**Hand-over after the visit: four-wheeled lunar rover prototype**

The customer is a start-up that writes navigation software for planetary rovers. It wants a small four-wheeled lunar rover prototype to lend to universities, ten a year, with the first three in users' hands within four months. They can pay about €14,000 a rover and no more than €6,000 for tooling.

**Ground and duty**
- Indoor halls and dry sand pits with dust and loose stones; no rain.
- All four wheels stay on the ground when two diagonally opposite ones stand on 100 mm stones. 200 mm is free under the body.
- At least 0.8 m/s on the flat. It climbs a 15° slope and stays parked there without power.
- It turns round in a lane 1.5 m wide.
- Students stand close by, so anyone must be able to stop it by hand within 0.5 m on the level, whatever the software is doing.
- 24 V supply, 150 W average draw, 2.5 hours a charge. Charged overnight without being opened.
- It carries 50 N of the users' instruments.

**Size**
- It travels in a crate of 1,000 × 800 × 750 mm inside, ready to drive.
- Two people lift it: 45 kg at most without instruments.

**What it must take**
- Their stereo camera: 175 × 30 × 33 mm, lenses 120 mm apart, USB at the back, two M3 threads 80 mm apart underneath. It looks from at least 450 mm up, turns 80° to each side, and looks 25° down and 35° up from level.
- Their computer: 104 × 76 × 38 mm, two fixing holes 94 mm apart, 12 V, 20 W.

**Our side**
We have machining, sheet metal, welding, assembly and a paint booth. Our regular suppliers cover castings, forgings, mouldings, formed and printed plastics, extrusions, springs, gears, circuit boards, wiring and plating.

**Design reasoning**

## What the ground asks of it

I budget 32 kg. Adding up the pieces comes nearer 37 kg without cables, so I size with 37 kg plus 5 kg of instruments: 42 kg, or 412 N.

- **Slope:** 412 × sin 15° = 107 N, which is 3.5 N m at each of four wheels of 130 mm radius.
- **Turning on the spot:** 103 N a wheel × 0.8 friction × 0.13 m = 10.7 N m. If one wheel carries its whole side, 206 N, it needs 21 N m.
- **One wheel hanging:** the rocker swings to its 20° stop, where the other wheel carries 206 N at 342 mm from the pivot, 70 N m. With the budgeted mass it is 62 N m. I rate the pivots at 60 N m; the heavier case passes that by 17 %, which the stresses below allow at rest. The blow of a rocker dropping on to its stop is not in them and has to be worked out before release. Turning on the spot in that stance can add 165 N × 0.193 m = 32 N m. The pivots are not rated for that, so the rover must not turn there. The users' software may still try, and nothing holds it back: this need is missed. The controller board must limit wheel torque near the stops. That takes an angle sensor on one rocker; its place, its lead and the limit have to be worked out.

## Four wheels on uneven stones

| Question | Taken | Weighed | Why it loses |
|---|---|---|---|
| Ground contact | Two rigid rockers joined by a differential | Rigid frame | With two opposite wheels on 100 mm stones, a third hangs 200 mm up |
| | | Sprung arms | 100 mm of travel at 100 N means 1 N/mm; the hull sinks 12 mm under the instruments and nods at each stop |
| Differential | Mitre gears in the hull | Bar across the hull | On 100 mm arms its ends swing 34 mm each way, in the dust or where head and controls belong |
| Turning | Skidding | Steered wheels | Turned 45°, a tyre reaches over 100 mm inboard of its middle, into the leg at 83 mm; it also takes four more drives |
| Drive | Gearless hub motors | Geared motors beside the wheels | They need the space where the legs stand and would widen the track |
| Body | Vacuum-formed halves | Injection moulding | Moulds for a body 530 mm long would use up the tooling money |

The legs are 348 mm long and slope 30.5°. That gives a 600 mm wheelbase and puts the pivots 307 mm up. The stones turn each rocker by asin(100/600) = 9.6°; it has 20° each way.

## Wheels that drive, seal and park

A bought 166 × 20 mm motor kit gives 13 N m rated and 25 N m peak. At 1.14 N m/A that is 11.4 A and 22 A, within the driver's 15 A and 30 A a channel. At 440°/s the wheel runs 1.0 m/s.

A gearless motor does not hold without current, so each wheel has a 5 N m spring-applied brake. Together they give 4 × 5/0.13 = 154 N, against the slope's 107 N. Held open, they cost 48 W.

The steel axle is fixed. Two dished covers run on it on sealed 6004 and 6003 bearings, with a lip seal on the inboard side. Two flats key the axle in its bracket. Its hollow tip ends in a socket, so a wheel comes off by cap, plug and nut.

## Pivots and differential

Each hollow half-shaft runs in two 6005 bearings whose centres are 73 mm apart. The wheel load acts 124 mm outside the outer one, so that carries 206 × (1 + 124/73) = 556 N, a small part of what a 6005 takes.

Two side gears and two idlers, module 2 with 25 teeth, make the hull follow the mean of both rockers. It sits 3.6° nose down, a quarter of a tooth pitch, which lets both side gears be identical and keyed. Lifting the rover by one end of its hull loads the gears, so I check them at 60 N m too: 6,000 N on 18.6 × 2.5 mm of key is 129 MPa. Two meshes share the torque, so a tooth takes 30 N m/21.1 mm = 1,420 N and bends at about 1,420/(11 × 1.69 × 0.37) = 206 MPa. C45 yields at 300 MPa or more.

At 20° a two-armed lever meets hardened screws 21 mm from the axis: 60 N m/(2 × 0.021 m) = 1,430 N each. The shaft's weakest place is the cable window. I estimate 375 MPa there at 60 N m, against about 650 MPa; this is to be tested.

## A head that looks from above the stones

The neck holds two thin 6805 bearings, which carry the head. The pan servo turns it through an Oldham coupling and bears only torque. A pin in a groove stops it at 95°.

For tilt, even 0.5 kg at 85 mm needs 0.42 N m; the servo gives 0.6 N m rated. Neither servo has a brake.

## Frame and body

A 4 mm plate lies on the differential case and carries the electrics. Its tail hangs on two necks 28 mm wide. Instruments centred at the very tail would give 50 N × 197 mm/2 over 28 × 4²/6 mm³, which is 66 MPa; battery and units would bring it to about 80 MPa. So the instruments stand over the pivots, and the rover is lifted by its legs. Taken by nose and tail instead, half of 37 kg, 181 N, puts 239 MPa on the necks. 5052-H32 yields at about 160 MPa and would stay bent, so this plate is 7075-T6, which yields at about 460 MPa and springs back.

The instruments have a plate of their own, 120 × 416 mm with 21 M4 threads, 6 mm above the upper shell. Its four posts stand outside on the bands; posts from the differential case would need four sealed openings in the shell and stand among the leads. One screw holds each post, and its forked end straddles the head of the screw below, which keeps it upright. 50 N in the middle gives 50 N × 401 mm/4 over (120 − 3 × 4) × 4²/6 mm³, which is 17 MPa. The head sweeps 133 mm round its pan axis, so instruments stay behind the front posts. The stop button lies 139 mm behind the plate. The plate is no handle.

## Pieces for ten rovers a year

With €6,000 for tools, only the two shells get forming tools. Everything else is cut, bent, turned, printed or bought.

| Family | Material | Process | What that asks |
|---|---|---|---|
| Covers, rims, carriers, neck, pivot housings | 6061-T6 | Turned, then milled or drilled | Round sections first, pockets after |
| Brackets, apex blocks, differential case | 6061-T6 | Milled | Corner radii that a cutter reaches |
| Leg tubes | 6061-T6 | Sawn, drilled | Square ends, separate inserts |
| Axles, half-shafts, idler pin | 42CrMo4 | Turned; axles and half-shafts also milled | Diameters that step down from the largest shoulder |
| Frame plate | 7075-T6 | Milled from 4 mm sheet | Inside corners of 8 mm radius or more |
| Head foot, deck, trays, brackets, bands, instrument plate and posts | 5052-H32 | Laser, bent or rolled | One thickness a piece |
| Stop levers | C45 | Laser, broached | Flat profile |
| Shells | ABS | Vacuum formed, routed | 2° skirts, 12° scoops |
| Pivot wells, turret, camera hood | PA12 | Printed | Walls of 2.2 to 2.5 mm |
| Motors, brakes, gears, bearings, battery, drivers, servos | – | Bought | Their own seats |

## Power, leads and the stop button

The 24 V, 20 Ah pack holds 480 Wh. It feeds a 40 A fuse, the main switch and a contactor, then two motor drivers. Two converters make 12 V. A shunt regulator burns what braking returns to a full battery or an open contactor.

The stop button cuts the contactor's coil, both servos and the brakes' supply directly. The brakes then close whatever the software does, and the computer stays on.

Each wheel has a 5 mm motor lead and a 4 mm signal lead. They run inside leg and half-shaft and reach the hull over a slack loop, so none hangs outside.

## Building and opening it

1. Finish the wheels and pivot cartridges on the bench.
2. Close the differential; add frame, head post and electrics.
3. Raise the lower shell before the rockers are in its way.
4. Fit the rockers, draw in the leads, mount the wheels.
5. Add deck, computer, upper shell and head, then the instrument plate on its posts.

To reach the battery, take off the instrument plate with its posts (four screws), the head (two screws and a plug) and the upper shell (four more screws). A hatch would be quicker, but it would cut the formed shell and need another seal.

## Check against the brief

The model that follows lacks the angle sensor that the torque limit near the stops needs, and that holds up its release.

| Target | Verdict |
|---|---|
| 100 mm stones | Met: 9.6° of 20° |
| 200 mm under the body | Met: about 247 mm under the belly screws |
| 0.8 m/s | Met: 1.0 m/s |
| 15° slope, driven and parked | Met on firm ground: 107 N needed; motors 400 N rated, brakes 154 N. On sand to be tested |
| 1.5 m lane | Met: corners sweep at most 1.10 m |
| Stop in 0.5 m | To be tested: 42 × 1²/(2 × 154) = 0.14 m plus closing time, if the drivers' own limit holds it to 1.0 m/s. At the motors' rated 200 W and 13 N m it would run 2.0 m/s and need 0.55 m, so that limit must be locked against the users' software |
| 24 V, 150 W, 2.5 h | Battery met: 375 of 480 Wh. The average draw isn't shown: brakes, computer and contactor take 71 W, and what driving adds has to be measured |
| Overnight charge, closed | Met: tail socket, about 5 h at 4 A |
| 50 N of instruments | Threaded plate over the pivots met: 17 of about 160 MPa. Stress and creep in the ABS shells under the posts have to be worked out; shocks, and how far the shells give, to be tested |
| Crate | Met: 860 × 690 mm, and 638 mm with the camera tilted up |
| 45 kg | Met: 32 kg budgeted, about 37 kg summed; to be weighed |
| Camera fit, height and view | Met: at least 546 mm up; 90° to each side, at least 30° down and 41° up |
| Computer fit | Met: on the deck, 12 V |
| Sand and dust | To be tested: wheels and pivot bearings are sealed; the servos, the belly vents and the gaps round neck and pivots are not. The vents need filters, and the gaps and the turret's slots over the tilt servo need brushes or lips |
| Three rovers in four months | Not shown: bought drives and short tooling serve it, but suppliers must confirm delivery times |
| €14,000 a rover, €6,000 tooling | Not costed: formed shells, printed covers, cut sheet and bought motors serve it; quotes are needed before release |

The trade-offs I accept are tyre scrub in turns, no hatch and 48 W for the brakes. Still open is a camera that may sink when the stop button cuts its servo: if the gearing doesn't hold it, the tilt needs a balance spring or a brake.

design.py (build123d, millimetres) builds the pieces and their assembly, and ends with product, the parts list, where each made piece names the folder of its shop programs. Its other words: bodies: what moves as one, the first standing still; joins: how the copies of a body hold; joints: a tree, each at 0 in the pose drawn; holds_by: the pair that keeps a setting, or hand, or load; stops: copies that meet at the end of a range; couples: gears, screws, belts and cables; rolls: how it runs on the floor; cables: drawn only; order: each copy with the way it comes from, and how far; show: about six seconds of the product at work; along: threaded on before the wire is fixed; carries: the load of its use; yearly: how many are made in a year; spec: the ratings, loads, sizes and flows of such a product; drives: what moves each axis; tolerances: datums, sizes and fits that matter, by piece. Part 1 of 4:

FILE: design.py
"""Four-wheeled lunar rover: two rockers on a bevel differential, four hub motors, a formed hull and a pan and tilt stereo head."""
from functools import cache
from math import acos, copysign, cos, degrees, exp, hypot, pi, radians, sin, tan

from build123d import *


# ---------------------------------------------------------------- main sizes
TYRE_R, TRACK = 130, 574
LEG, LEG_ANGLE, LEG_Y = 348, 30.5, 204        # pivot to axle, its slope, and the plane of the legs
PIVOT_Z = TYRE_R + LEG * sin(radians(LEG_ANGLE))
ROCKER_RANGE, PAN_RANGE, TILT_DOWN, TILT_UP = 20, 90, 30, 45
MODULE, TEETH = 2, 25                         # the differential's mitre gears
RAKE = 90 / TEETH                             # the hull rides nose down by a quarter of their pitch

PITCH = {2: 0.4, 2.5: 0.45, 3: 0.5, 4: 0.7, 5: 0.8, 12: 1.75}
CLEAR = {2: 2.4, 2.5: 2.9, 3: 3.4, 4: 4.5, 5: 5.5}
UP, DOWN = (Align.CENTER, Align.CENTER, Align.MIN), (Align.CENTER, Align.CENTER, Align.MAX)
FLIP = Rot(180, 0, 0)


# ---------------------------------------------------------------- features that many pieces share
def half_section(points):
    """The half section of a round piece from (radius, z) or (radius, z, fillet) corners."""
    with BuildSketch(Plane.XZ) as section:
        Polygon(*[point[:2] for point in points], align=None)
        for r, z, radius in [point for point in points if len(point) == 3]:
            fillet(section.vertices().sort_by_distance((r, z, 0))[0], radius)
    return section.sketch


def ring_section(bore_d, outer_d, z0, z1, edge=0.0):
    """The corners of a plain ring, with its four edges broken."""
    a, b = bore_d / 2, outer_d / 2
    if not edge:
        return [(a, z0), (b, z0), (b, z1), (a, z1)]
    return [(a + edge, z0), (b - edge, z0), (b, z0 + edge), (b, z1 - edge), (b - edge, z1), (a + edge, z1), (a, z1 - edge), (a, z0 + edge)]


def folded(corners, thickness, side):
    """The section of a bent sheet in the XZ plane. The corners lie on one face; the metal lies to their left (1) or right (-1). The inside radius is one thickness."""
    points = [Vector(x, z) for x, z in corners]
    ways = [(b - a).normalized() for a, b in zip(points, points[1:])]
    normals = [Vector(-way.Y, way.X) * side * thickness for way in ways]
    others = [points[0] + normals[0], *(p + a + b for p, a, b in zip(points[1:], normals, normals[1:])), points[-1] + normals[-1]]
    with BuildSketch(Plane.XZ) as section:
        Polygon(*(points + others[::-1])[::side], align=None)
        for point, other, way, following in zip(points[1:], others[1:], ways, ways[1:]):
            outer, inner = (point, other) if way.cross(following).Z * side > 0 else (other, point)
            fillet(section.vertices().sort_by_distance(inner)[0], thickness)
            fillet(section.vertices().sort_by_distance(outer)[0], 2 * thickness)
    return section.sketch


def bore(d, depth):
    """A plain hole, downward from each of the current places."""
    Cylinder(d / 2, depth, align=DOWN, mode=Mode.SUBTRACT)


def tapped(d, depth):
    """A blind tapped hole and the drilled hole under it."""
    bore(d, depth)
    bore(d - PITCH[d], depth + 3 * PITCH[d])


def round_about(radius, count, z, start=0):
    """Places evenly spaced on a circle about z."""
    return [Rot(0, 0, start + 360 * k / count) * Pos(radius, 0, z) for k in range(count)]


def hexagon(across):
    with BuildSketch() as outline:
        RegularPolygon(across / 2, 6, major_radius=False)
    return outline.sketch


def corners_of(dx, dy, x=0, y=0):
    return [(x + i * dx / 2, y + j * dy / 2) for i in (-1, 1) for j in (-1, 1)]


# ---------------------------------------------------------------- standard parts
def screw(d, length, head, key, socket):
    with BuildPart() as part:
        revolve(half_section([(0, -length), (0.38 * d, -length), (d / 2, -length + 0.12 * d), *head]), Axis.Z)
        with BuildSketch(Plane.XY.offset(head[-1][1])):
            RegularPolygon(key / 2, 6, major_radius=False)
        extrude(amount=-socket, mode=Mode.SUBTRACT)
    return part.part


def make_cap_screw(d, length):    # ISO 4762
    r, key = {2: (1.9, 1.5), 2.5: (2.25, 2), 3: (2.75, 2.5), 4: (3.5, 3), 5: (4.25, 4)}[d]
    return screw(d, length, [(d / 2, 0), (r, 0), (r, 0.9 * d), (r - 0.1 * d, d), (0, d)], key, 0.55 * d)


def make_button_screw(d, length):    # ISO 7380
    r, key = 0.95 * d, {3: 2, 4: 2.5, 5: 3}[d]
    return screw(d, length, [(d / 2, 0), (r, 0), (r, 0.1 * d), (0.68 * d, 0.42 * d, 0.6 * d), (0.42 * d, 0.55 * d), (0, 0.55 * d)], key, 0.33 * d)


def make_countersunk_screw(d, length):    # ISO 10642
    return screw(d, length, [(d / 2, -0.62 * d), (1.12 * d, 0), (0, 0)], {2: 1.3, 4: 2.5}[d], 0.4 * d)


def make_set_screw(d, length):    # ISO 4026
    return screw(d, length, [(d / 2, 0), (0, 0)], d / 2, 0.6 * d)


def make_ring(bore_d, outer_d, length, edge=0.0):
    with BuildPart() as ring:
        revolve(half_section(ring_section(bore_d, outer_d, 0, length, edge)), Axis.Z)
    return ring.part


def make_insert(d, length):    # heat-set
    return make_ring(d, d + 1, -length)


def make_nut(d, across, height):
    with BuildPart() as nut:
        with BuildSketch():
            RegularPolygon(across / 2, 6, major_radius=False)
            Circle(d / 2, mode=Mode.SUBTRACT)
        extrude(amount=height)
    return nut.part


def make_standoff(d, across, height, stud):
    with BuildPart() as standoff:
        with BuildSketch():
            RegularPolygon(across / 2, 6, major_radius=False)
        extrude(amount=height)
        Cylinder(d / 2, stud, align=DOWN)
        with Locations((0, 0, height)):
            bore(d, 2 * d)
    return standoff.part


def make_key(width, length):    # DIN 6885 A, along z, standing on y = 0
    with BuildPart() as key:
        with BuildSketch(Plane.XZ):
            SlotOverall(length, width, rotation=90)
        extrude(amount=-width)
    return key.part


def make_square_key(width, length):    # DIN 6885 B, likewise
    with BuildPart() as key:
        Box(width, width, length, align=(Align.CENTER, Align.MIN, Align.CENTER))
    return key.part


def make_circlip(bore_d, outer_d, thickness):    # DIN 471 and DIN 472, as fitted; their lugs are left off
    with BuildPart() as clip:
        with BuildSketch():
            Circle(outer_d / 2)
            Circle(bore_d / 2, mode=Mode.SUBTRACT)
            Rectangle(outer_d, outer_d / 6, align=(Align.MIN, Align.CENTER), mode=Mode.SUBTRACT)
        extrude(amount=thickness)
    return clip.part


def make_pin(d, length):
    with BuildPart() as pin:
        Cylinder(d / 2, length, align=UP)
        chamfer(pin.edges().filter_by(GeomType.CIRCLE), 0.05 * d)
    return pin.part


SEAT_PRESS = 0.012    # a bearing's seat is so much under its outer ring
# All bearings are sealed on both sides (2RS): bore, over the inner ring, outside, width
BEARINGS = {"6003": (17, 22.8, 35, 10), "6004": (20, 27, 42, 12), "6005": (25, 32, 47, 12), "6805": (25, 28.8, 37, 7)}
SEAT_6003, SEAT_6004, SEAT_6005, SEAT_6805 = ((outside - SEAT_PRESS) / 2 for _, _, outside, _ in BEARINGS.values())


def make_bearing_rings(size):
    inside, middle, outside, width = BEARINGS[size]
    return make_ring(inside, middle, width), make_ring(middle + 0.1, outside, width, 0.3)


def axial_slot(z0, z1, width, floor, reach=20):
    """A round-ended slot along z, cut from +y down to a floor."""
    with BuildSketch(Plane.XZ.offset(-floor)) as slot:
        with Locations((0, (z0 + z1) / 2)):
            SlotOverall(z1 - z0, width, rotation=90)
    extrude(slot.sketch, -reach, mode=Mode.SUBTRACT)


def keyway(width, top, z0, z1):
    """A keyway in a bore, toward +y."""
    with Locations((0, 0, z0)):
        Box(width, top, z1 - z0, align=(Align.CENTER, Align.MIN, Align.MIN), mode=Mode.SUBTRACT)


# ---------------------------------------------------------------- hull (origin on the pivot axis)
NOSE_R, CORNER_R, FLANK_R = 600, 122, 1200    # the band's outline: three arcs to a quarter
NOSE_ARC, FLANK_ARC, ARC_FLAT = 10, 7.1, 2    # degrees, degrees, and the flat between two arcs
BAND_T, BAND_GLUE, BAND_GAP = 1, 0.1, 0.4
SEAM_Z, SEAM_GAP, BAND_H, BAND_POINT, POINT_RUN = 76, 0.4, 19, 12, 70
BAND_SCREW_RUN, BAND_SCREW_Z = 45, 9.5        # from the middle of each side, and from the seam
RINGS, RING_POINTS = 40, 64
WALL, SKIRT_DRAFT = 2.9, 2                    # the shells' mean wall after forming
# Rows below and above the band: inset from nose and tail, inset from the flanks, height, fullness of the corners, drop of the corners
BELLY = [(2, 3, 47, 0, 11), (13, 12, 39, 0.01, 9), (42, 33, 28, 0.03, 5), (74, 57, 13, 0.05, 2), (102, 77, -7, 0.05, 0), (122, 91, -27, 0.05, 0), (141, 101, -42, 0.05, 0),
         (163, 113, -50, 0.05, 0), (190, 130, -53, 0.05, 0)]
DOME = [(3, 3, 107, 0, 0), (14, 13, 121, -0.01, 0), (38, 33, 142, -0.02, 0), (71, 60, 164, -0.03, 0), (110, 92, 179, -0.04, 0), (160, 132, 189, -0.05, 0), (220, 176, 192, -0.06, 0)]
BELLY_Z, BELLY_COLLAR, BELLY_HOLE = BELLY[-1][2], 3.5, 10
HEAD_X, SCOOP_X, SCOOP_R, SCOOP_Z, SCOOP_DRAFT, SCOOP_EDGE = -178, 170, 44, 136, 12, 7
TAIL_SCOOP_X, TAIL_SCOOP_R = 172, 58          # seat of the switch panel
CHIN_X, CHIN_W, CHIN_Z, CHIN_DRAFT, CHIN_R = -144, 150, 15, 5, 14
WELL_R, WELL_WALL, WELL_Y = 52, 2.5, 98
OPENING = [(WELL_R, 130), (49, 160), (41, 184), (24, 200), (0, 206)]    # the edge of the pivot's recess, from below
VENTS, VENT_SIZE = (222, 236), (90, 5)
SPLICE_T, SPLICE_W, SPLICE_INSET, BRACKET_INSET, BAND_FOOT = 4, 16, 4.55, 4.8, 24
WELL_TAB, WELL_SCREWS = 4.5, [(-9, 96), (9, 96)]


def band_arcs():
    """Radius and angle of each arc of the band, once round from the middle of the tail."""
    corner = (CORNER_R, 90 - NOSE_ARC - FLANK_ARC)
    side = [corner, (FLANK_R, 2 * FLANK_ARC), corner]
    return [(NOSE_R, NOSE_ARC), *side, (NOSE_R, 2 * NOSE_ARC), *side, (NOSE_R, NOSE_ARC)]


def band_walk(run, inset=0.0):
    """Where the band has come to after a run along its outside, from the tail's middle as origin, and the way that it faces."""
    x, y, way = 0.0, 0.0, 0.0
    for radius, angle in band_arcs():
        turn = min(run / radius, radians(angle))
        x, y = x + radius * (cos(way + turn) - cos(way)), y + radius * (sin(way + turn) - sin(way))
        way, run = way + turn, run - turn * radius
        flat = min(run, ARC_FLAT)
        x, y, run = x - flat * sin(way), y + flat * cos(way), run - flat
    return x - inset * cos(way), y - inset * sin(way), degrees(way)


BAND_RUN = sum(radius * radians(angle) for radius, angle in band_arcs()) + 8 * ARC_FLAT
HULL_X, HULL_Y = -band_walk(BAND_RUN / 4)[0], band_walk(BAND_RUN / 4)[1]
POINT_AT = NOSE_R * radians(NOSE_ARC) + ARC_FLAT + CORNER_R * radians(band_arcs()[1][1]) * 0.58
POINT_RUNS = [POINT_AT, BAND_RUN / 2 - POINT_AT, BAND_RUN / 2 + POINT_AT, BAND_RUN - POINT_AT]
SCREW_RUNS = [(k * BAND_RUN / 4 + side * BAND_SCREW_RUN) % BAND_RUN for k in range(4) for side in (-1, 1)]


def on_band(run, z, inset=0.0):
    """A place on the band, with its z axis pointing out of the hull and its y axis up."""
    x, y, way = band_walk(run, inset)
    return Pos(x + HULL_X, y, z) * Rot(0, 0, way + 90) * Rot(90, 0, 0)


def hull_ring(side, share):
    """A ring of points on the outside of the upper (1) or lower (-1) shell, at a share of the way from just beyond the seam (0) to the crown (1)."""
    lean = tan(radians(SKIRT_DRAFT))
    rows = [(h * lean, h * lean, SEAM_Z + side * h, 0, drop * (side < 0)) for h, drop in ((-14, 0), (2, 0), (11, 5), (BAND_H, BAND_POINT))] + (DOME if side > 0 else BELLY)
    steps = [hypot(b[0] - a[0], b[2] - a[2]) for a, b in zip(rows, rows[1:])]
    rates = [[(v - u) / step for u, v in zip(a, b)] for a, b, step in zip(rows, rows[1:], steps)]
    slopes = [rates[0], *([2 * p * q / (p + q) if p * q > 0 else 0 for p, q in zip(a, b)] for a, b in zip(rates, rates[1:])), rates[-1]]
    along, k = share * sum(steps), 0
    while k < len(steps) - 1 and along > steps[k]:
        along, k = along - steps[k], k + 1
    t, step = along / steps[k], steps[k]
    nose, flank, z, full, drop = [(1 + 2 * t) * (1 - t) ** 2 * a + t * (1 - t) ** 2 * step * p + t * t * (3 - 2 * t) * b + t * t * (t - 1) * step * q
                                  for a, b, p, q in zip(rows[k], rows[k + 1], slopes[k], slopes[k + 1])]
    ring = []
    for run in (BAND_RUN * n / RING_POINTS for n in range(RING_POINTS)):
        x, y, _ = band_walk(run, BAND_T + BAND_GLUE)
        corner = sum(exp(-((run - at + lap) / (45 if side < 0 else 110)) ** 2) for at in POINT_RUNS for lap in (-BAND_RUN, 0, BAND_RUN))
        ring.append(Vector((x + HULL_X) * (1 - nose / HULL_X) * (1 + full * corner), y * (1 - flank / HULL_Y) * (1 + full * corner), z - drop * corner))
    return ring


@cache
def hull_body(side, wall=0.0):
    """The smooth solid of one half of the hull; with a wall, the room inside it."""
    sections = []
    for i in range(RINGS + 1):
        before, ring, after = (hull_ring(side, i / RINGS + nudge) for nudge in (-0.001, 0, 0.001))
        normals = [(ring[(k + 1) % len(ring)] - ring[k - 1]).cross(after[k] - before[k]).normalized() * side for k in range(len(ring))]
        if i in (0, RINGS):    # both ends stay flat
            normals = [Vector(n.X, n.Y, 0) if i == 0 else Vector(0, 0, side) for n in normals]
        points = [point - normal * wall for point, normal in zip(ring, normals)]
        sections.append(Wire([Edge.make_spline(points, periodic=True, parameters=list(range(len(points) + 1)))]))
    return Solid.make_loft(sections)


def scoop(x, radius, wall):
    """A round-ended scoop with a flat floor, open toward the nose or the tail."""
    rise, grow = 90, wall * (1 - sin(radians(SCOOP_DRAFT))) / cos(radians(SCOOP_DRAFT))
    with BuildPart() as tool:
        for z, r in ((SCOOP_Z - wall, radius + grow), (SCOOP_Z - wall + rise, radius + grow + rise * tan(radians(SCOOP_DRAFT)))):
            with BuildSketch(Plane.XY.offset(z)):
                with Locations((x + copysign(60, x), 0)):
                    SlotCenterToCenter(120, 2 * r)
        loft(ruled=True)
        fillet(tool.faces().sort_by(Axis.Z)[0].edges(), 5 + wall)
    return tool.part


def chin(wall):
    """The recess under the nose."""
    with BuildPart() as tool:
        with BuildSketch(Plane.XY.offset(CHIN_Z + wall)):
            with Locations((CHIN_X - 80, 0)):
                RectangleRounded(160 + 1.7 * wall, CHIN_W + 1.7 * wall, CHIN_R + 0.85 * wall)
        extrude(amount=-60, taper=-CHIN_DRAFT)
        fillet(tool.faces().sort_by(Axis.Z)[-1].edges(), 4 + wall)
    return tool.part


@cache
def shell_form(side, wall=0.0):
    """The outside of a shell with its scoops; with a wall, the inside, which is the shape of the forming tool."""
    with BuildPart() as form:
        add(hull_body(side, wall))
        for hollow in [scoop(-SCOOP_X, SCOOP_R, wall), scoop(TAIL_SCOOP_X, TAIL_SCOOP_R, wall)] if side > 0 else [chin(wall)]:
            add(hollow, mode=Mode.SUBTRACT)
            fillet(form.edges(Select.NEW), SCOOP_EDGE - wall)
    return form.part


def half_shell(side):
    """A formed shell, trimmed at the seam, with the holes of the band screws."""
    with BuildPart() as shell:
        add(shell_form(side))
        split(bisect_by=Plane.XY.offset(SEAM_Z + side * SEAM_GAP / 2), keep=Keep.TOP if side > 0 else Keep.BOTTOM)
        add(shell_form(side, WALL), mode=Mode.SUBTRACT)
        with Locations(*band_screws(side)):
            bore(5, 8)
    return shell.part


def band_screws(side, inset=0.0):
    return [on_band(run, SEAM_Z + side * BAND_SCREW_Z, inset) for run in SCREW_RUNS]


def upper_openings():
    with BuildSketch() as openings:
        with Locations((HEAD_X, 0)):
            Circle(NECK_D / 2 + 1)
        add(panel_window())
    return openings.sketch


def make_upper_shell():
    with BuildPart() as shell:
        add(half_shell(1))
        extrude(Pos(0, 0, SCOOP_Z - 8) * upper_openings(), 14, mode=Mode.SUBTRACT)
    return shell.part


def lower_openings():
    with BuildSketch() as openings:
        with BuildLine():
            rim = [(WELL_R, WELL_Y), *OPENING]
            Spline(*OPENING, *[(-x, y) for x, y in OPENING[-2::-1]], tangents=[(0, 1), (0, -1)])
            FilletPolyline(rim[1], rim[0], (-WELL_R, WELL_Y), (-WELL_R, rim[1][1]), radius=12)
        make_face()
        mirror(about=Plane.XZ)
        with Locations(*[(way * x, 0) for x in VENTS for way in (-1, 1)]):
            SlotOverall(*VENT_SIZE, rotation=90)
    return openings.sketch


def make_lower_shell():
    with BuildPart() as shell:
        add(half_shell(-1))
        extrude(Pos(0, 0, BELLY_Z - 2) * lower_openings(), SEAM_Z - BAND_H - BELLY_Z, mode=Mode.SUBTRACT)
        with Locations(*[(x, y, BELLY_Z + 6) for x, y in CASE_SCREWS]):
            bore(BELLY_HOLE, 8)
    return shell.part


def point_depth(run):
    """How far the lower band reaches under its plain edge, at a run along it."""
    return BAND_POINT * max(1 - min(abs(run - at) for at in POINT_RUNS) / POINT_RUN, 0) ** 2


def band_strip(side):
    """A strip rolled to the hull's outline, open at the tail: it stiffens the rim of its shell and carries the screws."""
    marks, run = [], 0.0
    for radius, angle in band_arcs():
        marks.append([run, run + radius * radians(angle) / 2, run + radius * radians(angle)])
        run = marks[-1][2] + ARC_FLAT
    marks[0][0], marks[-1][2] = BAND_GAP / 2, BAND_RUN - BAND_GAP / 2
    spot = lambda run, inset: tuple(on_band(run, 0, inset).position)[:2]
    height = BAND_H + BAND_POINT * (side < 0)
    with BuildPart() as strip:
        with BuildSketch(Plane.XY.offset(SEAM_Z + side * SEAM_GAP / 2)):
            with BuildLine():
                for inset in (0, BAND_T):
                    for arc in marks:
                        ThreePointArc(*[spot(run, inset) for run in arc])
                    for arc, following in zip(marks, marks[1:]):
                        Line(spot(arc[2], inset), spot(following[0], inset))
                for run in (marks[0][0], marks[-1][2]):
                    Line(spot(run, 0), spot(run, BAND_T))
            make_face()
        extrude(amount=height, dir=(0, 0, side))
        if side < 0:
            edge = SEAM_Z - SEAM_GAP / 2 - BAND_H
            for at, following in zip(POINT_RUNS, [*POINT_RUNS[1:], POINT_RUNS[0] + BAND_RUN]):
                runs = [at - 1, *(at + f * POINT_RUN / 6 for f in range(1, 7))]
                runs += [runs[-1] + (following - at - 2 * POINT_RUN) * f / 8 for f in range(1, 8)]
                runs += [*(following - f * POINT_RUN / 6 for f in range(6, 0, -1)), following + 1]
                depths = [BAND_POINT + 0.3, *(point_depth(run % BAND_RUN) for run in runs[1:-1]), BAND_POINT + 0.3]
                loft([on_band(run % BAND_RUN, edge - depth) * Rot(0, 90, 0) * Face(Wire.make_polygon([(-3, 0), (4, 0), (4, -20), (-3, -20)])) for run, depth in zip(runs, depths)],
                     ruled=True, mode=Mode.SUBTRACT)
        with Locations(*band_screws(side, -1)):
            bore(CLEAR[4], 4)
    return strip.part


def make_upper_band():
    return band_strip(1)


def make_lower_band():
    return band_strip(-1)


def make_pivot_well():
    """The dark recess round a pivot: an arch that stands on the inside of the lower shell."""
    back, top = CASE_Y + 0.3, WELL_R + WELL_WALL
    with BuildPart() as well:
        for radius, start, mode in ((top, back, Mode.ADD), (WELL_R, back + WELL_WALL, Mode.SUBTRACT), (HOUSING_FLANGE_D / 2 + 0.6, back, Mode.SUBTRACT)):
            with BuildSketch(Plane.XZ.offset(-start)):
                Circle(radius)
                Rectangle(2 * radius, 60, align=(Align.CENTER, Align.MAX))
            extrude(amount=-115, mode=mode)
        add(hull_body(-1, WALL + 0.8), mode=Mode.INTERSECT)
        with Locations((0, CASE_Y - 7, FRAME_TOP)):
            Box(32, 18, WELL_TAB, align=UP)
        with Locations(*[(x, y, FRAME_TOP + WELL_TAB) for x, y in WELL_SCREWS]):
            bore(CLEAR[3], WELL_TAB)
    return well.part


def band_bracket_section():
    return [(0, BAND_SCREW_Z + 7), (0, FRAME_TOP - SEAM_Z), (-BAND_FOOT - 8, FRAME_TOP - SEAM_Z)]


def make_band_bracket():
    """Ties both shells to the frame, at the nose and the tail. Its x axis points out of the hull"""
    with BuildPart() as bracket:
        extrude(folded(band_bracket_section(), SPLICE_T, -1), SPLICE_W / 2, both=True)
        with Locations(*[Pos(0, 0, way * BAND_SCREW_Z) * Rot(0, 90, 0) for way in (-1, 1)]):
            bore(4, SPLICE_T)
        with BuildSketch(Plane.XY.offset(FRAME_TOP - SEAM_Z)):    # the slot sets it to the formed shell
            with Locations((-BAND_FOOT, 0)):
                SlotCenterToCenter(3, CLEAR[4])
        extrude(amount=SPLICE_T, mode=Mode.SUBTRACT)
    return bracket.part


def make_belly_spacer():
    """Its collar passes through the shell, so the screw tightens on metal"""
    with BuildPart() as spacer:
        revolve(half_section([(2.65, 0), (4, 0), (4, BELLY_COLLAR), (7.5, BELLY_COLLAR), (7.5, -CASE_Z - BELLY_Z), (2.65, -CASE_Z - BELLY_Z)]), Axis.Z)
    return spacer.part


def make_band_splice():
    """Joins the two shells at the flanks"""
    with BuildPart() as splice:
        with BuildSketch():
            RectangleRounded(SPLICE_W, 2 * BAND_SCREW_Z + 10, 3)
            with GridLocations(0, 2 * BAND_SCREW_Z, 1, 2):
                Circle(2, mode=Mode.SUBTRACT)
        extrude(amount=SPLICE_T)
    return splice.part


# ---------------------------------------------------------------- wheel (origin in its middle, z outward
TYRE_W, BEAD_R, RIM_Z, TREADS, TREAD_DEPTH = 82, 93, 38, 18, 2.5
RIM_BORE, RIM_STEP_BORE, RIM_WELL_R, RIM_WELL_Z = 166, 164, 85, 27
TYRE_RIBS = [(100, 38.8), (113, 38.2)]         # the rings on each sidewall: radius and height
COVER_R, COVER_FLAT_R, COVER_Z, COVER_EDGE_Z, HUB_Z, COVER_WALL = 96.5, 73, 58, 41.5, 35, 2
COVER_SCREW_R, COVER_SCREWS, COVER_SEAT_Z, COVER_SEAT_D, PILOT_PLAY = 87.5, 8, 42.5, 8.5, 0.14
HUB_R, POCKET_R, RIBS, RIB_W, POCKET_CORNER = 25, 71.5, 5, 4, 7
COVER_RECESSES = [(80, 50), (76.5, 52.5)]      # radius and floor
LUG_W, RIM_SCALLOP, COVER_SCALLOPS = 12, (90, 29.5), [(90, 43), (85, 46.5)]    # rim and covers are hollowed between their screws: radius and floor
DISC_D, DISC_Z, MAGNET = 28, 50.5, (6, 3)
STATOR_R, STATOR_BORE, STACK, SLOTS, POLES = 75.4, 104, 20, 27, 30
MAGNET_R, YOKE_R, MAGNET_Z, COIL_Z = 76, 79, STACK / 2 + 1, STACK / 2 + 6
CARRIER_Z, CARRIER_BORE, CARRIER_HUB, CARRIER_RIM, SPOKES, SPOKE_W, WHEEL_KEY = -STACK / 2 - 2, 22, 19, 49, 6, 8, (6, 20)
CARRIER_SEAT = (CARRIER_BORE + 0.05) / 2      # pressed, and keyed
BRAKE_D, BRAKE_T, BRAKE_SCREW_R, BRAKE_SQUARE, BRAKE_PILOT, BRAKE_DISC = 83.5, 17, 38, 32, 2, (12.5, 15)    # BRAKE_DISC: where its rotor lies, from its back
BRAKE_Z, BRAKE_HUB_Z, BRAKE_FLANGE, HUB_SCREW_R = STACK / 2, STACK / 2 + 11, 3, 21.5
SEAL, SEAL_Z = (26, 37, 7), COVER_Z + 3        # DIN 3760: shaft, outside and width, and its outer face
BLOCK_Z, BLOCK_END, NUT_Z = 21, 74, 0          # half the thickness of a wheel bracket, where it ends, and the floor under the axle's nut
WHEEL_OUT = TRACK / 2 - LEG_Y
AXLE_BORE, AXLE_FLATS, AXLE_THREAD, AXLE_END, AXLE_TIP = 10, 16, 16, 45.5, NUT_Z - WHEEL_OUT - 13
FLATS_Z = (NUT_Z - WHEEL_OUT + 1, NUT_Z - WHEEL_OUT + 10)
AXLE_WINDOW, AXLE_WINDOW_W = (-33, -14), 7
WHEEL_PLUG_D, WHEEL_PLUG_H, SOCKET_FLANGE, SOCKET_DEPTH = 14, 12, 1.5, 10    # it passes through the axle's nut
HALL_R, HALL_ARC, HALL_T, HALL_SENSOR_R, HALL_PLUG_R = (56, 80.5), 30, 1.2, 77, 63
WHEEL_CLOCKS = [17, -7, 4, 20]

RIM = [(RIM_STEP_BORE / 2 + 0.5, -RIM_Z), (BEAD_R - 1, -RIM_Z), (BEAD_R, 1 - RIM_Z), (BEAD_R, -RIM_WELL_Z), (RIM_WELL_R, -RIM_WELL_Z), (RIM_WELL_R, RIM_WELL_Z), (BEAD_R, RIM_WELL_Z),
       (BEAD_R, RIM_Z - 1), (BEAD_R - 1, RIM_Z), (RIM_BORE / 2 + 0.5, RIM_Z), (RIM_BORE / 2, RIM_Z - 0.5), (RIM_BORE / 2, -MAGNET_Z), (RIM_STEP_BORE / 2, -MAGNET_Z), (RIM_STEP_BORE / 2, 0.5 - RIM_Z)]


def cover_skin(pilot_d):
    r = (pilot_d - PILOT_PLAY) / 2
    return [(r - 0.5, HUB_Z), (r, HUB_Z + 0.5), (r, RIM_Z), (COVER_R, RIM_Z), (COVER_R, COVER_EDGE_Z), (COVER_FLAT_R, COVER_Z, 12)]


OUTER_COVER = [(18, HUB_Z), *cover_skin(RIM_BORE), (DISC_D / 2 + 0.4, COVER_Z), (DISC_D / 2, COVER_Z - 0.4), (DISC_D / 2, DISC_Z + 3), (12, DISC_Z + 3), (12, HUB_Z + 12), (15, HUB_Z + 12),
               (15, HUB_Z + 10), (SEAT_6003, HUB_Z + 10), (SEAT_6003, HUB_Z + 0.5)]
INNER_COVER = [(21.5, HUB_Z), *cover_skin(RIM_STEP_BORE), (28, COVER_Z), (28, COVER_Z + 2.5), (27.5, SEAL_Z), (SEAL[1] / 2 + 0.5, SEAL_Z), (SEAL[1] / 2, SEAL_Z - 0.5),
               (SEAL[1] / 2, SEAL_Z - SEAL[2]), (17, SEAL_Z - SEAL[2]), (17, HUB_Z + 14), (18, HUB_Z + 14), (18, HUB_Z + 12), (SEAT_6004, HUB_Z + 12), (SEAT_6004, HUB_Z + 0.5)]
CENTRE_DISC = [(0, DISC_Z + MAGNET[1]), (MAGNET[0] / 2 + 0.025, DISC_Z + MAGNET[1]), (MAGNET[0] / 2 + 0.025, DISC_Z), (11.8, DISC_Z), (11.8, DISC_Z + 3), (DISC_D / 2 - 0.05, DISC_Z + 3),
               (DISC_D / 2 - 0.05, COVER_Z - 0.6), (0, COVER_Z - 0.6)]
CARRIER_END = BRAKE_Z + BRAKE_PILOT
CARRIER = [(CARRIER_BORE / 2 + 0.5, CARRIER_Z), (55, CARRIER_Z), (55, -STACK / 2), (STATOR_BORE / 2 - 0.02, -STACK / 2), (STATOR_BORE / 2 - 0.02, STACK / 2 - 0.5), (STATOR_BORE / 2 - 0.5, STACK / 2),
           (CARRIER_HUB - 0.05, BRAKE_Z), (CARRIER_HUB - 0.05, CARRIER_END - 0.5), (CARRIER_HUB - 0.5, CARRIER_END), (CARRIER_BORE / 2 + 0.5, CARRIER_END), (CARRIER_BORE / 2, CARRIER_END - 0.5),
           (CARRIER_BORE / 2, CARRIER_Z + 0.5)]
AXLE_RELIEF = AXLE_THREAD / 2 - 1.15
AXLE = [(AXLE_BORE / 2, AXLE_TIP), (AXLE_THREAD / 2 - 1, AXLE_TIP), (AXLE_THREAD / 2, AXLE_TIP + 1), (AXLE_THREAD / 2, FLATS_Z[0] - 3), (AXLE_RELIEF, FLATS_Z[0] - 3), (AXLE_RELIEF, FLATS_Z[0]),
        (9.5, FLATS_Z[0]), (9.98, FLATS_Z[0] + 0.5), (9.98, -HUB_Z - 13), (10, -HUB_Z - 12.5), (10, -HUB_Z), (13, -HUB_Z), (13, CARRIER_Z), (CARRIER_SEAT, CARRIER_Z), (CARRIER_SEAT, CARRIER_END),
        (10, CARRIER_END + 3), (10, HUB_Z - 0.2), (8.49, HUB_Z - 0.2), (8.49, AXLE_END - 0.5), (8, AXLE_END), (AXLE_BORE / 2, AXLE_END)]
BRAKE_HUB_H = HUB_Z - BRAKE_HUB_Z
BRAKE_HUB = [(12, 0), (HUB_R + 2, 0), (HUB_R + 2, BRAKE_HUB_H + 2), (HUB_R + 0.5, BRAKE_HUB_H + 2), (HUB_R + 0.1, BRAKE_HUB_H + 1.5), (HUB_R + 0.1, BRAKE_HUB_H), (18.5, BRAKE_HUB_H),
             (18.5, BRAKE_HUB_H - 0.5), (12, BRAKE_HUB_H - 0.5)]
AXLE_SPACER = ring_section(20.1, 26, 0, WHEEL_OUT - BLOCK_Z - HUB_Z - 12, 0.3)


def make_tyre():
    """A semi-pneumatic tyre with slanted grooves and ribbed sidewalls."""
    both = lambda half: [*half, *((p[0], -p[1], *p[2:]) for p in half[::-1])]
    half, shoulder = TYRE_W / 2, TYRE_R - 11
    with BuildPart() as groove:
        with BuildSketch(Plane.YZ.offset(106)):
            with BuildLine():
                ThreePointArc((-18, 2), (4, 20), (14, 48))
                ThreePointArc((-21, 4), (0, 22), (8, 48))
                Line((14, 48), (8, 48))
                Line((-18, 2), (-21, 4))
            make_face()
        extrude(amount=28, dir=(1, 0, 0))
        revolve(half_section([(90, -1), (TYRE_R - TREAD_DEPTH, -1), (TYRE_R - TREAD_DEPTH, 6), (TYRE_R - 3 - TREAD_DEPTH, 20), (shoulder - TREAD_DEPTH, half - 8), (shoulder - 9, 50), (90, 50)]), Axis.Z, mode=Mode.SUBTRACT)
    other = Rot(0, 0, 180 / TREADS) * mirror(groove.part, Plane.XY)
    with BuildPart() as tyre:
        revolve(half_section(both([(BEAD_R, RIM_Z), (COVER_R + 0.5, RIM_Z), (106, half + 0.5, 12), (shoulder, half - 5, 10), (TYRE_R - 3, 20, 60), (TYRE_R, 7, 50)])), Axis.Z)
        revolve(half_section(both([(BEAD_R - 1, RIM_WELL_Z), (100, RIM_WELL_Z), (106, half - 6, 4), (113, half - 11, 5), (123, 8, 30)])), Axis.Z, mode=Mode.SUBTRACT)
        with PolarLocations(0, TREADS, 1):
            add([groove.part, other], mode=Mode.SUBTRACT)
        with BuildSketch(Plane.XZ):
            with Locations(*both(TYRE_RIBS)):
                Circle(1.3)
        revolve(axis=Axis.Z)
    return tyre.part


def make_rim():
    with BuildPart() as rim:
        revolve(half_section(RIM), Axis.Z)
        for face in (Pos(), FLIP):
            extrude(face * Pos(0, 0, RIM_SCALLOP[1]) * scallops(RIM_SCALLOP[0]), RIM_Z, dir=face.z_axis.direction, mode=Mode.SUBTRACT)
            with Locations(*[face * at for at in round_about(COVER_SCREW_R, COVER_SCREWS, RIM_Z)]):
                bore(4, RIM_Z - RIM_WELL_Z)
    return rim.part


def sectors(inner, outer, count, web, corner):
    """Windows between spokes or ribs; one spoke lies along +x."""
    with BuildSketch() as windows:
        Circle(outer)
        Circle(inner, mode=Mode.SUBTRACT)
        with PolarLocations(outer / 2, count):
            Rectangle(outer + 2, web, mode=Mode.SUBTRACT)
        fillet(windows.vertices(), corner)
    return windows.sketch


def scallops(radius):
    return sectors(POCKET_R, radius, COVER_SCREWS, LUG_W, 4.5)


def cover_recess(radius):
    with BuildSketch() as recess:
        Circle(radius)
        Circle(HUB_R, mode=Mode.SUBTRACT)
    return recess.sketch


def cover_pockets():
    return sectors(HUB_R, POCKET_R, RIBS, RIB_W, POCKET_CORNER)


def wheel_cover(section):
    with BuildPart() as cover:
        revolve(half_section(section), Axis.Z)
        for radius, floor in COVER_RECESSES:
            extrude(cover_recess(radius), floor, mode=Mode.SUBTRACT)
        for radius, floor in COVER_SCALLOPS:
            extrude(scallops(radius), floor, dir=(0, 0, 1), mode=Mode.SUBTRACT)
        extrude(cover_pockets(), COVER_Z - COVER_WALL, dir=(0, 0, 1), mode=Mode.SUBTRACT)
        with Locations(*round_about(COVER_SCREW_R, COVER_SCREWS, COVER_Z)):
            bore(COVER_SEAT_D, COVER_Z - COVER_SEAT_Z)
            bore(CLEAR[4], COVER_Z - RIM_Z)
    return cover.part


def make_outer_cover():
    with BuildPart() as cover:
        add(wheel_cover(OUTER_COVER))
        with Locations(*[at * FLIP for at in round_about(HUB_SCREW_R, 4, HUB_Z)]):
            tapped(3, 7)
    return cover.part


def make_inner_cover():
    return wheel_cover(INNER_COVER)


def make_centre_disc():
    """Closes the hub and carries the encoder's magnet, which is magnetised across its diameter."""
    with BuildPart() as disc:
        revolve(half_section(CENTRE_DISC), Axis.Z)
    return disc.part


def carrier_windows():
    return sectors(CARRIER_HUB + 0.5, CARRIER_RIM - 0.5, SPOKES, SPOKE_W, 4.5)


def carrier_recess():
    with BuildSketch() as recess:
        Circle(CARRIER_RIM)
        Circle(CARRIER_HUB - 2, mode=Mode.SUBTRACT)
    return recess.sketch


def make_stator_carrier():
    with BuildPart() as carrier:
        revolve(half_section(CARRIER), Axis.Z)
        extrude(carrier_windows(), STACK, both=True, mode=Mode.SUBTRACT)
        extrude(carrier_recess(), STACK, dir=(0, 0, -1), mode=Mode.SUBTRACT)
        keyway(WHEEL_KEY[0], CARRIER_BORE / 2 + 2.8, CARRIER_Z, CARRIER_END)
        with Locations(*round_about(BRAKE_SCREW_R, 3, BRAKE_Z)):
            bore(4, BRAKE_Z)
    return carrier.part


def brake_square(play=0.0):
    with BuildSketch() as square:
        RectangleRounded(BRAKE_SQUARE + play, BRAKE_SQUARE + play, 4)
    return square.sketch


def make_brake_body():
    """Coil, armature and end plate: springs squeeze the rotor between the last two whenever the coil has no current."""
    with BuildPart() as body:
        revolve(half_section([(CARRIER_HUB, 0), (BRAKE_D / 2, 0), (BRAKE_D / 2, BRAKE_T), (23.5, BRAKE_T), (23.5, 10), (CARRIER_HUB, 10)]), Axis.Z)
        revolve(half_section(ring_section(CARRIER_HUB, BRAKE_D + 1, *BRAKE_DISC)), Axis.Z, mode=Mode.SUBTRACT)
        with Locations(*round_about(BRAKE_SCREW_R, 3, BRAKE_T)):
            Cylinder(3.5, BRAKE_T, align=DOWN)
            bore(CLEAR[4], BRAKE_T)
    return body.part


def make_brake_rotor():
    """As it runs, released."""
    with BuildPart() as rotor:
        with BuildSketch(Plane.XY.offset(BRAKE_DISC[0] + 0.1)):
            Circle(BRAKE_SCREW_R - 5)
            add(brake_square(0.15), mode=Mode.SUBTRACT)
        extrude(amount=BRAKE_DISC[1] - BRAKE_DISC[0] - 0.2)
    return rotor.part


def make_brake_hub():
    """Sits over the outer cover's hub, and turns the brake's rotor by its square."""
    with BuildPart() as hub:
        revolve(half_section(BRAKE_HUB), Axis.Z)
        with BuildSketch():
            Circle(HUB_R + 3)
            add(brake_square(), mode=Mode.SUBTRACT)
        extrude(amount=BRAKE_HUB_H - BRAKE_FLANGE, mode=Mode.SUBTRACT)
        chamfer(hub.faces().sort_by(Axis.Z)[0].outer_wire().edges(), 1)
        with Locations(*round_about(HUB_SCREW_R, 4, BRAKE_HUB_H)):
            bore(CLEAR[3], BRAKE_FLANGE)
    return hub.part


def make_wheel_seal():
    """Its lip and its dust lip press on the axle's spacer."""
    lip, outer, width = SEAL[0] / 2 - 0.3, SEAL[1] / 2, SEAL[2]
    with BuildPart() as seal:
        revolve(half_section([(outer, 0), (outer, width), (lip, width), (lip + 1.3, width - 2), (lip, 1.5), (lip + 1, 0.5), (lip + 2.3, 0.5), (lip + 2.3, width - 1.5), (outer - 1.5, width - 1.5),
                              (outer - 1.5, 0)]), Axis.Z)
    return seal.part


def make_axle():
    """Its window and its keyseat face +y, which is the way up the leg. The motor's cores end in a socket in its tip."""
    with BuildPart() as axle:
        revolve(half_section(AXLE), Axis.Z)
        axial_slot(*AXLE_WINDOW, AXLE_WINDOW_W, 0)
        axial_slot(-WHEEL_KEY[1] / 2, WHEEL_KEY[1] / 2, WHEEL_KEY[0], CARRIER_BORE / 2 - 3.5)
        with Locations(*[(way * (AXLE_FLATS / 2 + 2), 0, FLATS_Z[0]) for way in (-1, 1)]):
            Box(4, 20, FLATS_Z[1] - FLATS_Z[0], align=UP, mode=Mode.SUBTRACT)
    return axle.part


def keyed_nose(d):
    """The nose of a round plug, with the flat that keys it."""
    with BuildSketch() as nose:
        Circle(d / 2)
        with Locations((0, d - 1)):
            Rectangle(d, d, mode=Mode.SUBTRACT)
    return nose.sketch


def make_round_socket(body_d, flange_d, depth):
    """Its flange stands on z = 0."""
    with BuildPart() as socket:
        Cylinder(body_d / 2 - 0.03, depth, align=DOWN)
        Cylinder(flange_d / 2, SOCKET_FLANGE, align=UP)
        extrude(Pos(0, 0, SOCKET_FLANGE) * keyed_nose(body_d - 1.5), 6, dir=(0, 0, -1), mode=Mode.SUBTRACT)
    return socket.part


def make_round_plug(body_d, flange_d, height):
    """An angled plug, where it stands in its socket: its leads leave at the side."""
    with BuildPart() as plug:
        with Locations((0, 0, SOCKET_FLANGE)):
            Cylinder(flange_d / 2, height, align=UP)
        fillet(plug.faces().sort_by(Axis.Z)[-1].edges(), 1)
        extrude(Pos(0, 0, SOCKET_FLANGE) * keyed_nose(body_d - 1.6), 5.5, dir=(0, 0, -1))
    return plug.part


def make_cable_grommet():
    """Lines the axle's window inside the wheel; it stands where the axle has it."""
    z0, z1 = AXLE_WINDOW
    with BuildPart() as grommet:
        for y, height, grow, mode in ((5, 8, 0, Mode.ADD), (13, 1, 2, Mode.ADD), (5, 9, -1.4, Mode.SUBTRACT)):
            with BuildSketch(Plane.XZ.offset(-y)):
                with Locations((0, (z0 + z1) / 2)):
                    SlotOverall(z1 - z0 + grow, AXLE_WINDOW_W + grow, rotation=90)
            extrude(amount=-height, mode=mode)
    return grommet.part


def make_axle_spacer():
    with BuildPart() as spacer:
        revolve(half_section(AXLE_SPACER), Axis.Z)
    return spacer.part


def make_wheel_stator():
    with BuildPart() as stator:
        with BuildSketch():
            Circle(STATOR_R)
            Circle(STATOR_R - 2.5, mode=Mode.SUBTRACT)
            with PolarLocations(STATOR_R - 1, SLOTS, 180 / SLOTS):
                Rectangle(5, 2.5, mode=Mode.SUBTRACT)
            with PolarLocations(65, SLOTS):
                Rectangle(17, 6)
            Circle(58)
            Circle(STATOR_BORE / 2, mode=Mode.SUBTRACT)
        extrude(amount=STACK / 2, both=True)
    return stator.part


def make_stator_winding():
    with BuildPart() as coil:
        with BuildSketch(Plane.YZ.offset(59)):
            RectangleRounded(12.6, 2 * COIL_Z, 4)
            Rectangle(6, STACK, mode=Mode.SUBTRACT)
        extrude(amount=13)
    with BuildPart() as winding:
        with PolarLocations(0, SLOTS):
            add(coil.part)
        revolve(half_section(ring_section(114, 121, 1.5 - COIL_Z, 4.5 - COIL_Z)), Axis.Z)    # the phase links
    return winding.part


def make_magnet_ring():
    with BuildPart() as ring:
        with BuildSketch():
            Circle(YOKE_R)
            with PolarLocations(YOKE_R, POLES):
                Rectangle(8, 1.5, mode=Mode.SUBTRACT)
            Circle(MAGNET_R, mode=Mode.SUBTRACT)
        extrude(amount=MAGNET_Z, both=True)
        revolve(half_section(ring_section(2 * YOKE_R - 0.2, RIM_BORE - 0.06, -MAGNET_Z, MAGNET_Z)), Axis.Z)
    return ring.part


def hall_outline():
    with BuildSketch() as outline:
        Circle(HALL_R[1])
        Circle(HALL_R[0], mode=Mode.SUBTRACT)
        Polygon((0, 0), (90, -90 * tan(radians(HALL_ARC / 2))), (90, 90 * tan(radians(HALL_ARC / 2))), align=None, mode=Mode.INTERSECT)
        fillet(outline.vertices(), 1.5)
    return outline.sketch


def make_hall_board():
    with BuildPart() as board:
        extrude(hall_outline(), HALL_T, dir=(0, 0, 1))
    return board.part


def make_wheel_encoder():
    with BuildPart() as encoder:
        revolve(half_section([(2, -6), (AXLE_BORE / 2 - 0.03, -6), (AXLE_BORE / 2 - 0.03, 0), (8, 0), (8, 2.8), (0, 2.8), (0, -1), (2, -1)]), Axis.Z)
        with Locations((0, 0, 2.8)):
            Box(5, 4.4, 1.1, align=UP)
    return encoder.part


# ---------------------------------------------------------------- rocker (z outward, from the plane of the legs)
TUBE_D, TUBE_WALL, COLLAR_D, COLLAR = 30, 2, 38, 3
TUBE_LENGTH = LEG - 2 * (BLOCK_END + COLLAR)
TUBE_ROWS, TUBE_SCREWS, SPIGOT, STUB_D, STUB, LEG_BORE, STUB_SCREW, STUB_SEAT = (5, 14), 6, 20, 22, 20, 12, 10, 1.5
CAP_D, CAP_T, CAP_SCREW_R, NUT_HOUSING_H = 55, 3, 24.5, 16
BRACKET_H, BRACKET_SEAT_Z, BRACKET_SLOT = 45, NUT_Z + 9, (25, AXLE_FLATS + 0.1, 4.5)
NUT_ROOM, BRACKET_NOTCH, BRACKET_CABLE, BRACKET_WAY = 42, (51, 14, 4.5), 20, 56    # under the nut housing: room for the nut and the plug, and the way of its leads
BRACKET_POCKET, APEX_POCKET, POCKET_WALL = (33, 35, 9), 15, 4     # length, width and depth; depth
APEX_R, APEX_H, APEX_BACK, APEX_FACE, APEX_FLARE, APEX_FLAT, APEX_ARCH = 30, 41, -22, 10, 12, 29, -42    # APEX_FLARE: degrees at which the outer face rises toward the legs
APEX_BORE, APEX_CABLE, APEX_EDGE, FLANGE_D, FLANGE_SCREW_R, FLANGE_PILOT, FLANGE_SEAT = 24, 10, 1, 48, 18, 3, 4.5
LEG_WAYS = (-LEG_ANGLE, 180 + LEG_ANGLE)

TUBE_INSERT = [(LEG_BORE / 2 + 1, -STUB), (STUB_D / 2 - 0.6, -STUB), (STUB_D / 2 - 0.03, 0.6 - STUB), (STUB_D / 2 - 0.03, 0), (COLLAR_D / 2, 0), (COLLAR_D / 2, COLLAR - 1), (COLLAR_D / 2 - 1, COLLAR),
               (TUBE_D / 2 - TUBE_WALL - 0.1, COLLAR), (TUBE_D / 2 - TUBE_WALL - 0.1, COLLAR + SPIGOT - 1), (TUBE_D / 2 - TUBE_WALL - 1.1, COLLAR + SPIGOT),
               (LEG_BORE / 2 + 1, COLLAR + SPIGOT), (LEG_BORE / 2, COLLAR + SPIGOT - 1), (LEG_BORE / 2, 1 - STUB)]
CAP = [(0, 0), (CAP_D / 2, 0), (CAP_D / 2, CAP_T - 0.4), (CAP_D / 2 - 0.4, CAP_T), (21.5, CAP_T), (21, CAP_T + 0.5), (0, CAP_T + 0.5)]
NUT_HOUSING = ring_section(NUT_ROOM + 2, CAP_D, 0, NUT_HOUSING_H, 0.6)


def radial(radius, z, angle):
    """A place on a round piece, with its z axis pointing away from the axis."""
    return Rot(0, 0, angle) * Pos(radius, 0, z) * Rot(0, 90, 0)


def tube_screws(radius, heights):
    return [radial(radius, z, 30 + 360 * k / TUBE_SCREWS) for z in heights for k in range(TUBE_SCREWS)]


TUBE_HOLES = [*TUBE_ROWS, *(TUBE_LENGTH - z for z in TUBE_ROWS)]


def make_leg_tube():
    with BuildPart() as tube:
        with BuildSketch():
            Circle(TUBE_D / 2)
            Circle(TUBE_D / 2 - TUBE_WALL, mode=Mode.SUBTRACT)
        extrude(amount=TUBE_LENGTH)
        with Locations(*tube_screws(TUBE_D / 2, TUBE_HOLES)):
            bore(3.2, 2 * TUBE_WALL)
    return tube.part


def make_tube_insert():
    with BuildPart() as insert:
        revolve(half_section(TUBE_INSERT), Axis.Z)
        with Locations(*tube_screws(TUBE_D / 2, [COLLAR + z for z in TUBE_ROWS])):
            bore(3, 11)
        with Locations(radial(STUB_D / 2, -STUB_SCREW, 0)):    # seat of the set screw
            bore(5.1, STUB_SEAT)
    return insert.part


def make_cap():
    with BuildPart() as cap:
        revolve(half_section(CAP), Axis.Z)
        with Locations(*round_about(CAP_SCREW_R, 4, CAP_T)):
            CounterSinkHole(CLEAR[2] / 2, 2.25, CAP_T, 90)
    return cap.part


def make_nut_housing():
    with BuildPart() as housing:
        revolve(half_section(NUT_HOUSING), Axis.Z)
        with Locations(*round_about(CAP_SCREW_R, 4, NUT_HOUSING_H)):
            bore(CLEAR[2], NUT_HOUSING_H)
    return housing.part


def leg_socket(way):
    """The mouth of the socket for a tube insert, in a bracket or an apex block."""
    return Rot(0, 0, way) * Pos(BLOCK_END, 0, 0) * Rot(0, 90, 0)


def socket(cable_d, cable_depth):
    bore(STUB_D, STUB + 0.5)
    bore(cable_d, cable_depth)
    Cone(STUB_D / 2, STUB_D / 2 + 0.5, 0.5, align=DOWN, mode=Mode.SUBTRACT)


def bracket_outline():
    with BuildSketch() as outline:
        Circle(CAP_D / 2)
        Rectangle(BLOCK_END, BRACKET_H, align=(Align.MIN, Align.CENTER))
        fillet(outline.vertices().filter_by_position(Axis.X, 5, 30), 40)
    return outline.sketch


def bracket_slot():
    with BuildSketch() as slot:
        RectangleRounded(*BRACKET_SLOT)
    return slot.sketch


def nut_room():
    with BuildSketch() as room:
        Circle(NUT_ROOM / 2)
        with Locations((BRACKET_NOTCH[0] / 4, 0)):
            RectangleRounded(BRACKET_NOTCH[0] / 2, *BRACKET_NOTCH[1:])
    return room.sketch


def bracket_pocket():
    with BuildSketch() as pocket:
        with Locations((BLOCK_END - STUB - POCKET_WALL - BRACKET_POCKET[0] / 2, 0)):
            RectangleRounded(*BRACKET_POCKET[:2], 7)
    return pocket.sketch


def make_wheel_bracket():
    """Its x axis points up the leg."""
    with BuildPart() as bracket:
        extrude(bracket_outline(), BLOCK_Z, both=True)
        chamfer(bracket.edges().group_by(Axis.Z)[0] + bracket.edges().group_by(Axis.Z)[-1], 0.8)
        with Locations((0, 0, BLOCK_Z)):
            bore(20, BLOCK_Z - BRACKET_SEAT_Z)
            Cone(10, 10.5, 0.5, align=DOWN, mode=Mode.SUBTRACT)
        extrude(Pos(0, 0, BRACKET_SEAT_Z) * bracket_slot(), -10, mode=Mode.SUBTRACT)    # keys the axle by its flats
        extrude(Pos(0, 0, NUT_Z) * nut_room(), 2 * BLOCK_Z, dir=(0, 0, -1), mode=Mode.SUBTRACT)
        extrude(Pos(0, 0, BLOCK_Z) * bracket_pocket(), -BRACKET_POCKET[2], mode=Mode.SUBTRACT)
        with Locations(leg_socket(0)):
            socket(BRACKET_CABLE, BRACKET_WAY)
        with Locations((BLOCK_END - STUB_SCREW, 0, BLOCK_Z)):
            bore(5, BLOCK_Z - 5)
        with Locations(*[FLIP * at for at in round_about(CAP_SCREW_R, 4, BLOCK_Z, 45)]):
            tapped(2, 7)
    return bracket.part

def apex_outline():
    end = lambda across: tuple((Rot(0, 0, -LEG_ANGLE) * Pos(BLOCK_END, across)).position)[:2]
    top, under, neck = end(APEX_H / 2), end(-APEX_H / 2), (APEX_R * cos(radians(42)), APEX_R * sin(radians(42)))
    with BuildSketch() as outline:
        with BuildLine():
            ThreePointArc((-neck[0], neck[1]), (0, APEX_R), neck)
            ThreePointArc((-under[0], under[1]), (0, APEX_ARCH), under)
            for way in (-1, 1):
                TangentArc((way * neck[0], neck[1]), (way * top[0], top[1]), tangent=(way * sin(radians(42)), -cos(radians(42))))
                Line((way * top[0], top[1]), (way * under[0], under[1]))
        make_face()
    return outline.sketch


def apex_pockets():
    """In the face toward the hull, between the flange's seat and the sockets."""
    with BuildSketch() as pockets:
        offset(apex_outline(), -POCKET_WALL)
        Circle(FLANGE_D / 2 + POCKET_WALL, mode=Mode.SUBTRACT)
        Rectangle(4 * POCKET_WALL, 4 * APEX_R, mode=Mode.SUBTRACT)
        with Locations(*[Rot(0, 0, way) * Pos(BLOCK_END - STUB - POCKET_WALL, 0) for way in LEG_WAYS]):
            Rectangle(2 * STUB, 2 * APEX_H, align=(Align.MIN, Align.CENTER), mode=Mode.SUBTRACT)
        fillet(pockets.vertices(), 4.5)
    return pockets.sketch


def apex_face(x):
    return APEX_FACE + max(abs(x) - APEX_FLAT, 0) * tan(radians(APEX_FLARE))


def make_apex_block():
    """Its y axis points up."""
    with BuildPart() as apex:
        extrude(Pos(0, 0, APEX_BACK) * apex_outline(), 45, dir=(0, 0, 1))
        with BuildSketch(Plane.XZ):
            Polygon(*[(x, apex_face(x)) for x in (-80, -APEX_FLAT, APEX_FLAT, 80)], (80, 30), (-80, 30), align=None)
        extrude(amount=70, both=True, mode=Mode.SUBTRACT)
        outer = apex.edges().filter_by(lambda edge: edge.bounding_box().min.Z > 0 and edge.center().Y > APEX_ARCH + 3)
        chamfer(outer.filter_by(lambda edge: edge.bounding_box().size.X > 1), APEX_EDGE)
        extrude(Pos(0, 0, APEX_BACK) * apex_pockets(), APEX_POCKET, dir=(0, 0, 1), mode=Mode.SUBTRACT)
        with Locations((0, 0, APEX_FACE)):
            bore(APEX_BORE, APEX_FACE - APEX_BACK)
        with Locations(*round_about(FLANGE_SCREW_R, 6, APEX_FACE)):
            bore(9, APEX_FACE - FLANGE_SEAT)
            bore(CLEAR[5], APEX_FACE - APEX_BACK)
        with Locations(*round_about(CAP_SCREW_R, 4, APEX_FACE)):
            tapped(2, 5.5)
        with Locations(Pos(0, 0, APEX_BACK) * FLIP):
            bore(FLANGE_D, FLANGE_PILOT)
            Cone(FLANGE_D / 2, FLANGE_D / 2 + 0.5, 0.5, align=DOWN, mode=Mode.SUBTRACT)
        with Locations(Pos(0, FLANGE_SCREW_R, APEX_BACK + FLANGE_PILOT) * FLIP):    # dowel
            bore(4.1, 7)
        with Locations(*[leg_socket(way) for way in LEG_WAYS]):
            socket(APEX_CABLE, BLOCK_END)
        with Locations(*[Rot(0, 0, way) * Pos(BLOCK_END - STUB_SCREW, 0, APEX_BACK) * FLIP for way in LEG_WAYS]):
            bore(5, -APEX_BACK - 5)
    return apex.part


# ---------------------------------------------------------------- pivots and differential (z outward, from the middle of the hull but for the housings)
CASE_X, CASE_Y, CASE_Z, LID_Z, LID_Y, LID_PILOT = 45, 106, 45, 38, 54, 2.5
GEAR_ROOM, BAY, ROOM_R = (64, 104), (66, 34, 73), 8                  # BAY: width, length and middle of the two cable bays
CASE_SCREWS, LID_SCREWS, DECK_POSTS = corners_of(78, 2 * BAY[2]), corners_of(77, 56), corners_of(64, 192, -4)
POST_STUD = 6
CASE_POCKET, CASE_WINDOW, LID_POCKET = (68, 46, 10), (28, 54), (54, 28, 6, 27)    # length, width, depth; LID_POCKET also its middle
HOUSING_PILOT_D, HOUSING_PILOT, HOUSING_FLANGE_D, HOUSING_FLANGE, HOUSING_D, HOUSING_SCREW_R = 62, 14, 88, 8, 60, 38    # the gear and the lever pass through the pilot's bore
INNER_BEARING, OUTER_BEARING, FELT, PIVOT_CLIP = 84, 157, 4, (49.5, 1.75)
SHAFT_FACE = LEG_Y + APEX_BACK + FLANGE_PILOT
SHAFT_END, SHAFT_FLANGE, SHAFT_D, SHAFT_NECK, SHAFT_BORE, SHAFT_BORE_END, SHAFT_WINDOW, SHAFT_WINDOW_W = 16, 7, 25, 23, 14, 60, (57, 75), 13
GEAR_FACE, GEAR_W, GEAR_BACK, IDLER_BACK, GEAR_BORE, IDLER_BORE, GEAR_HUB, GEAR_SCREW_Z, GEAR_KEY = 18.4, 11, 40, 34, 20, 16, 40, 34, (6, 20)
KEY_Z, KEY_FLOOR = GEAR_BACK - GEAR_KEY[0] / 2 - GEAR_KEY[1] / 2, GEAR_BORE / 2 - 3.5
SHIM = 1                                                             # chosen from 0.1 to 2 for a backlash of 0.1 to 0.15
LEVER_Z, LEVER_T, LEVER_HUB, LEVER_FLANK, LEVER_R, LEVER_HEX, LEVER_HOLE = GEAR_BACK + SHIM, 10, 34, 15, 30, 20.2, 20.3
TIMING_D, TIMING_DEPTH, TIMING_Y = 4, 4, LEVER_Z + LEVER_T / 2       # a rod through the lid enters each lever only if its gear is on the right tooth
STOP_Y, STOP_Z, STOP_D, STOP_TIP, STOP_NOSE, STOP_LENGTH = TIMING_Y - 0.5, 21, 12, 10, 8, 30
STOPS = [(y, up, end) for y in (-STOP_Y, STOP_Y) for up in (1, -1) for end in (-1, 1)]

# The outer bearing lies between a shoulder and a circlip, and locates the shaft; the inner one's outer ring slides in its seat
HOUSING_END, CLIP_Z, FLOAT_SEAT = SHAFT_FACE - SHAFT_FLANGE - 1, OUTER_BEARING + 12, BEARINGS["6005"][2] / 2 + 0.01
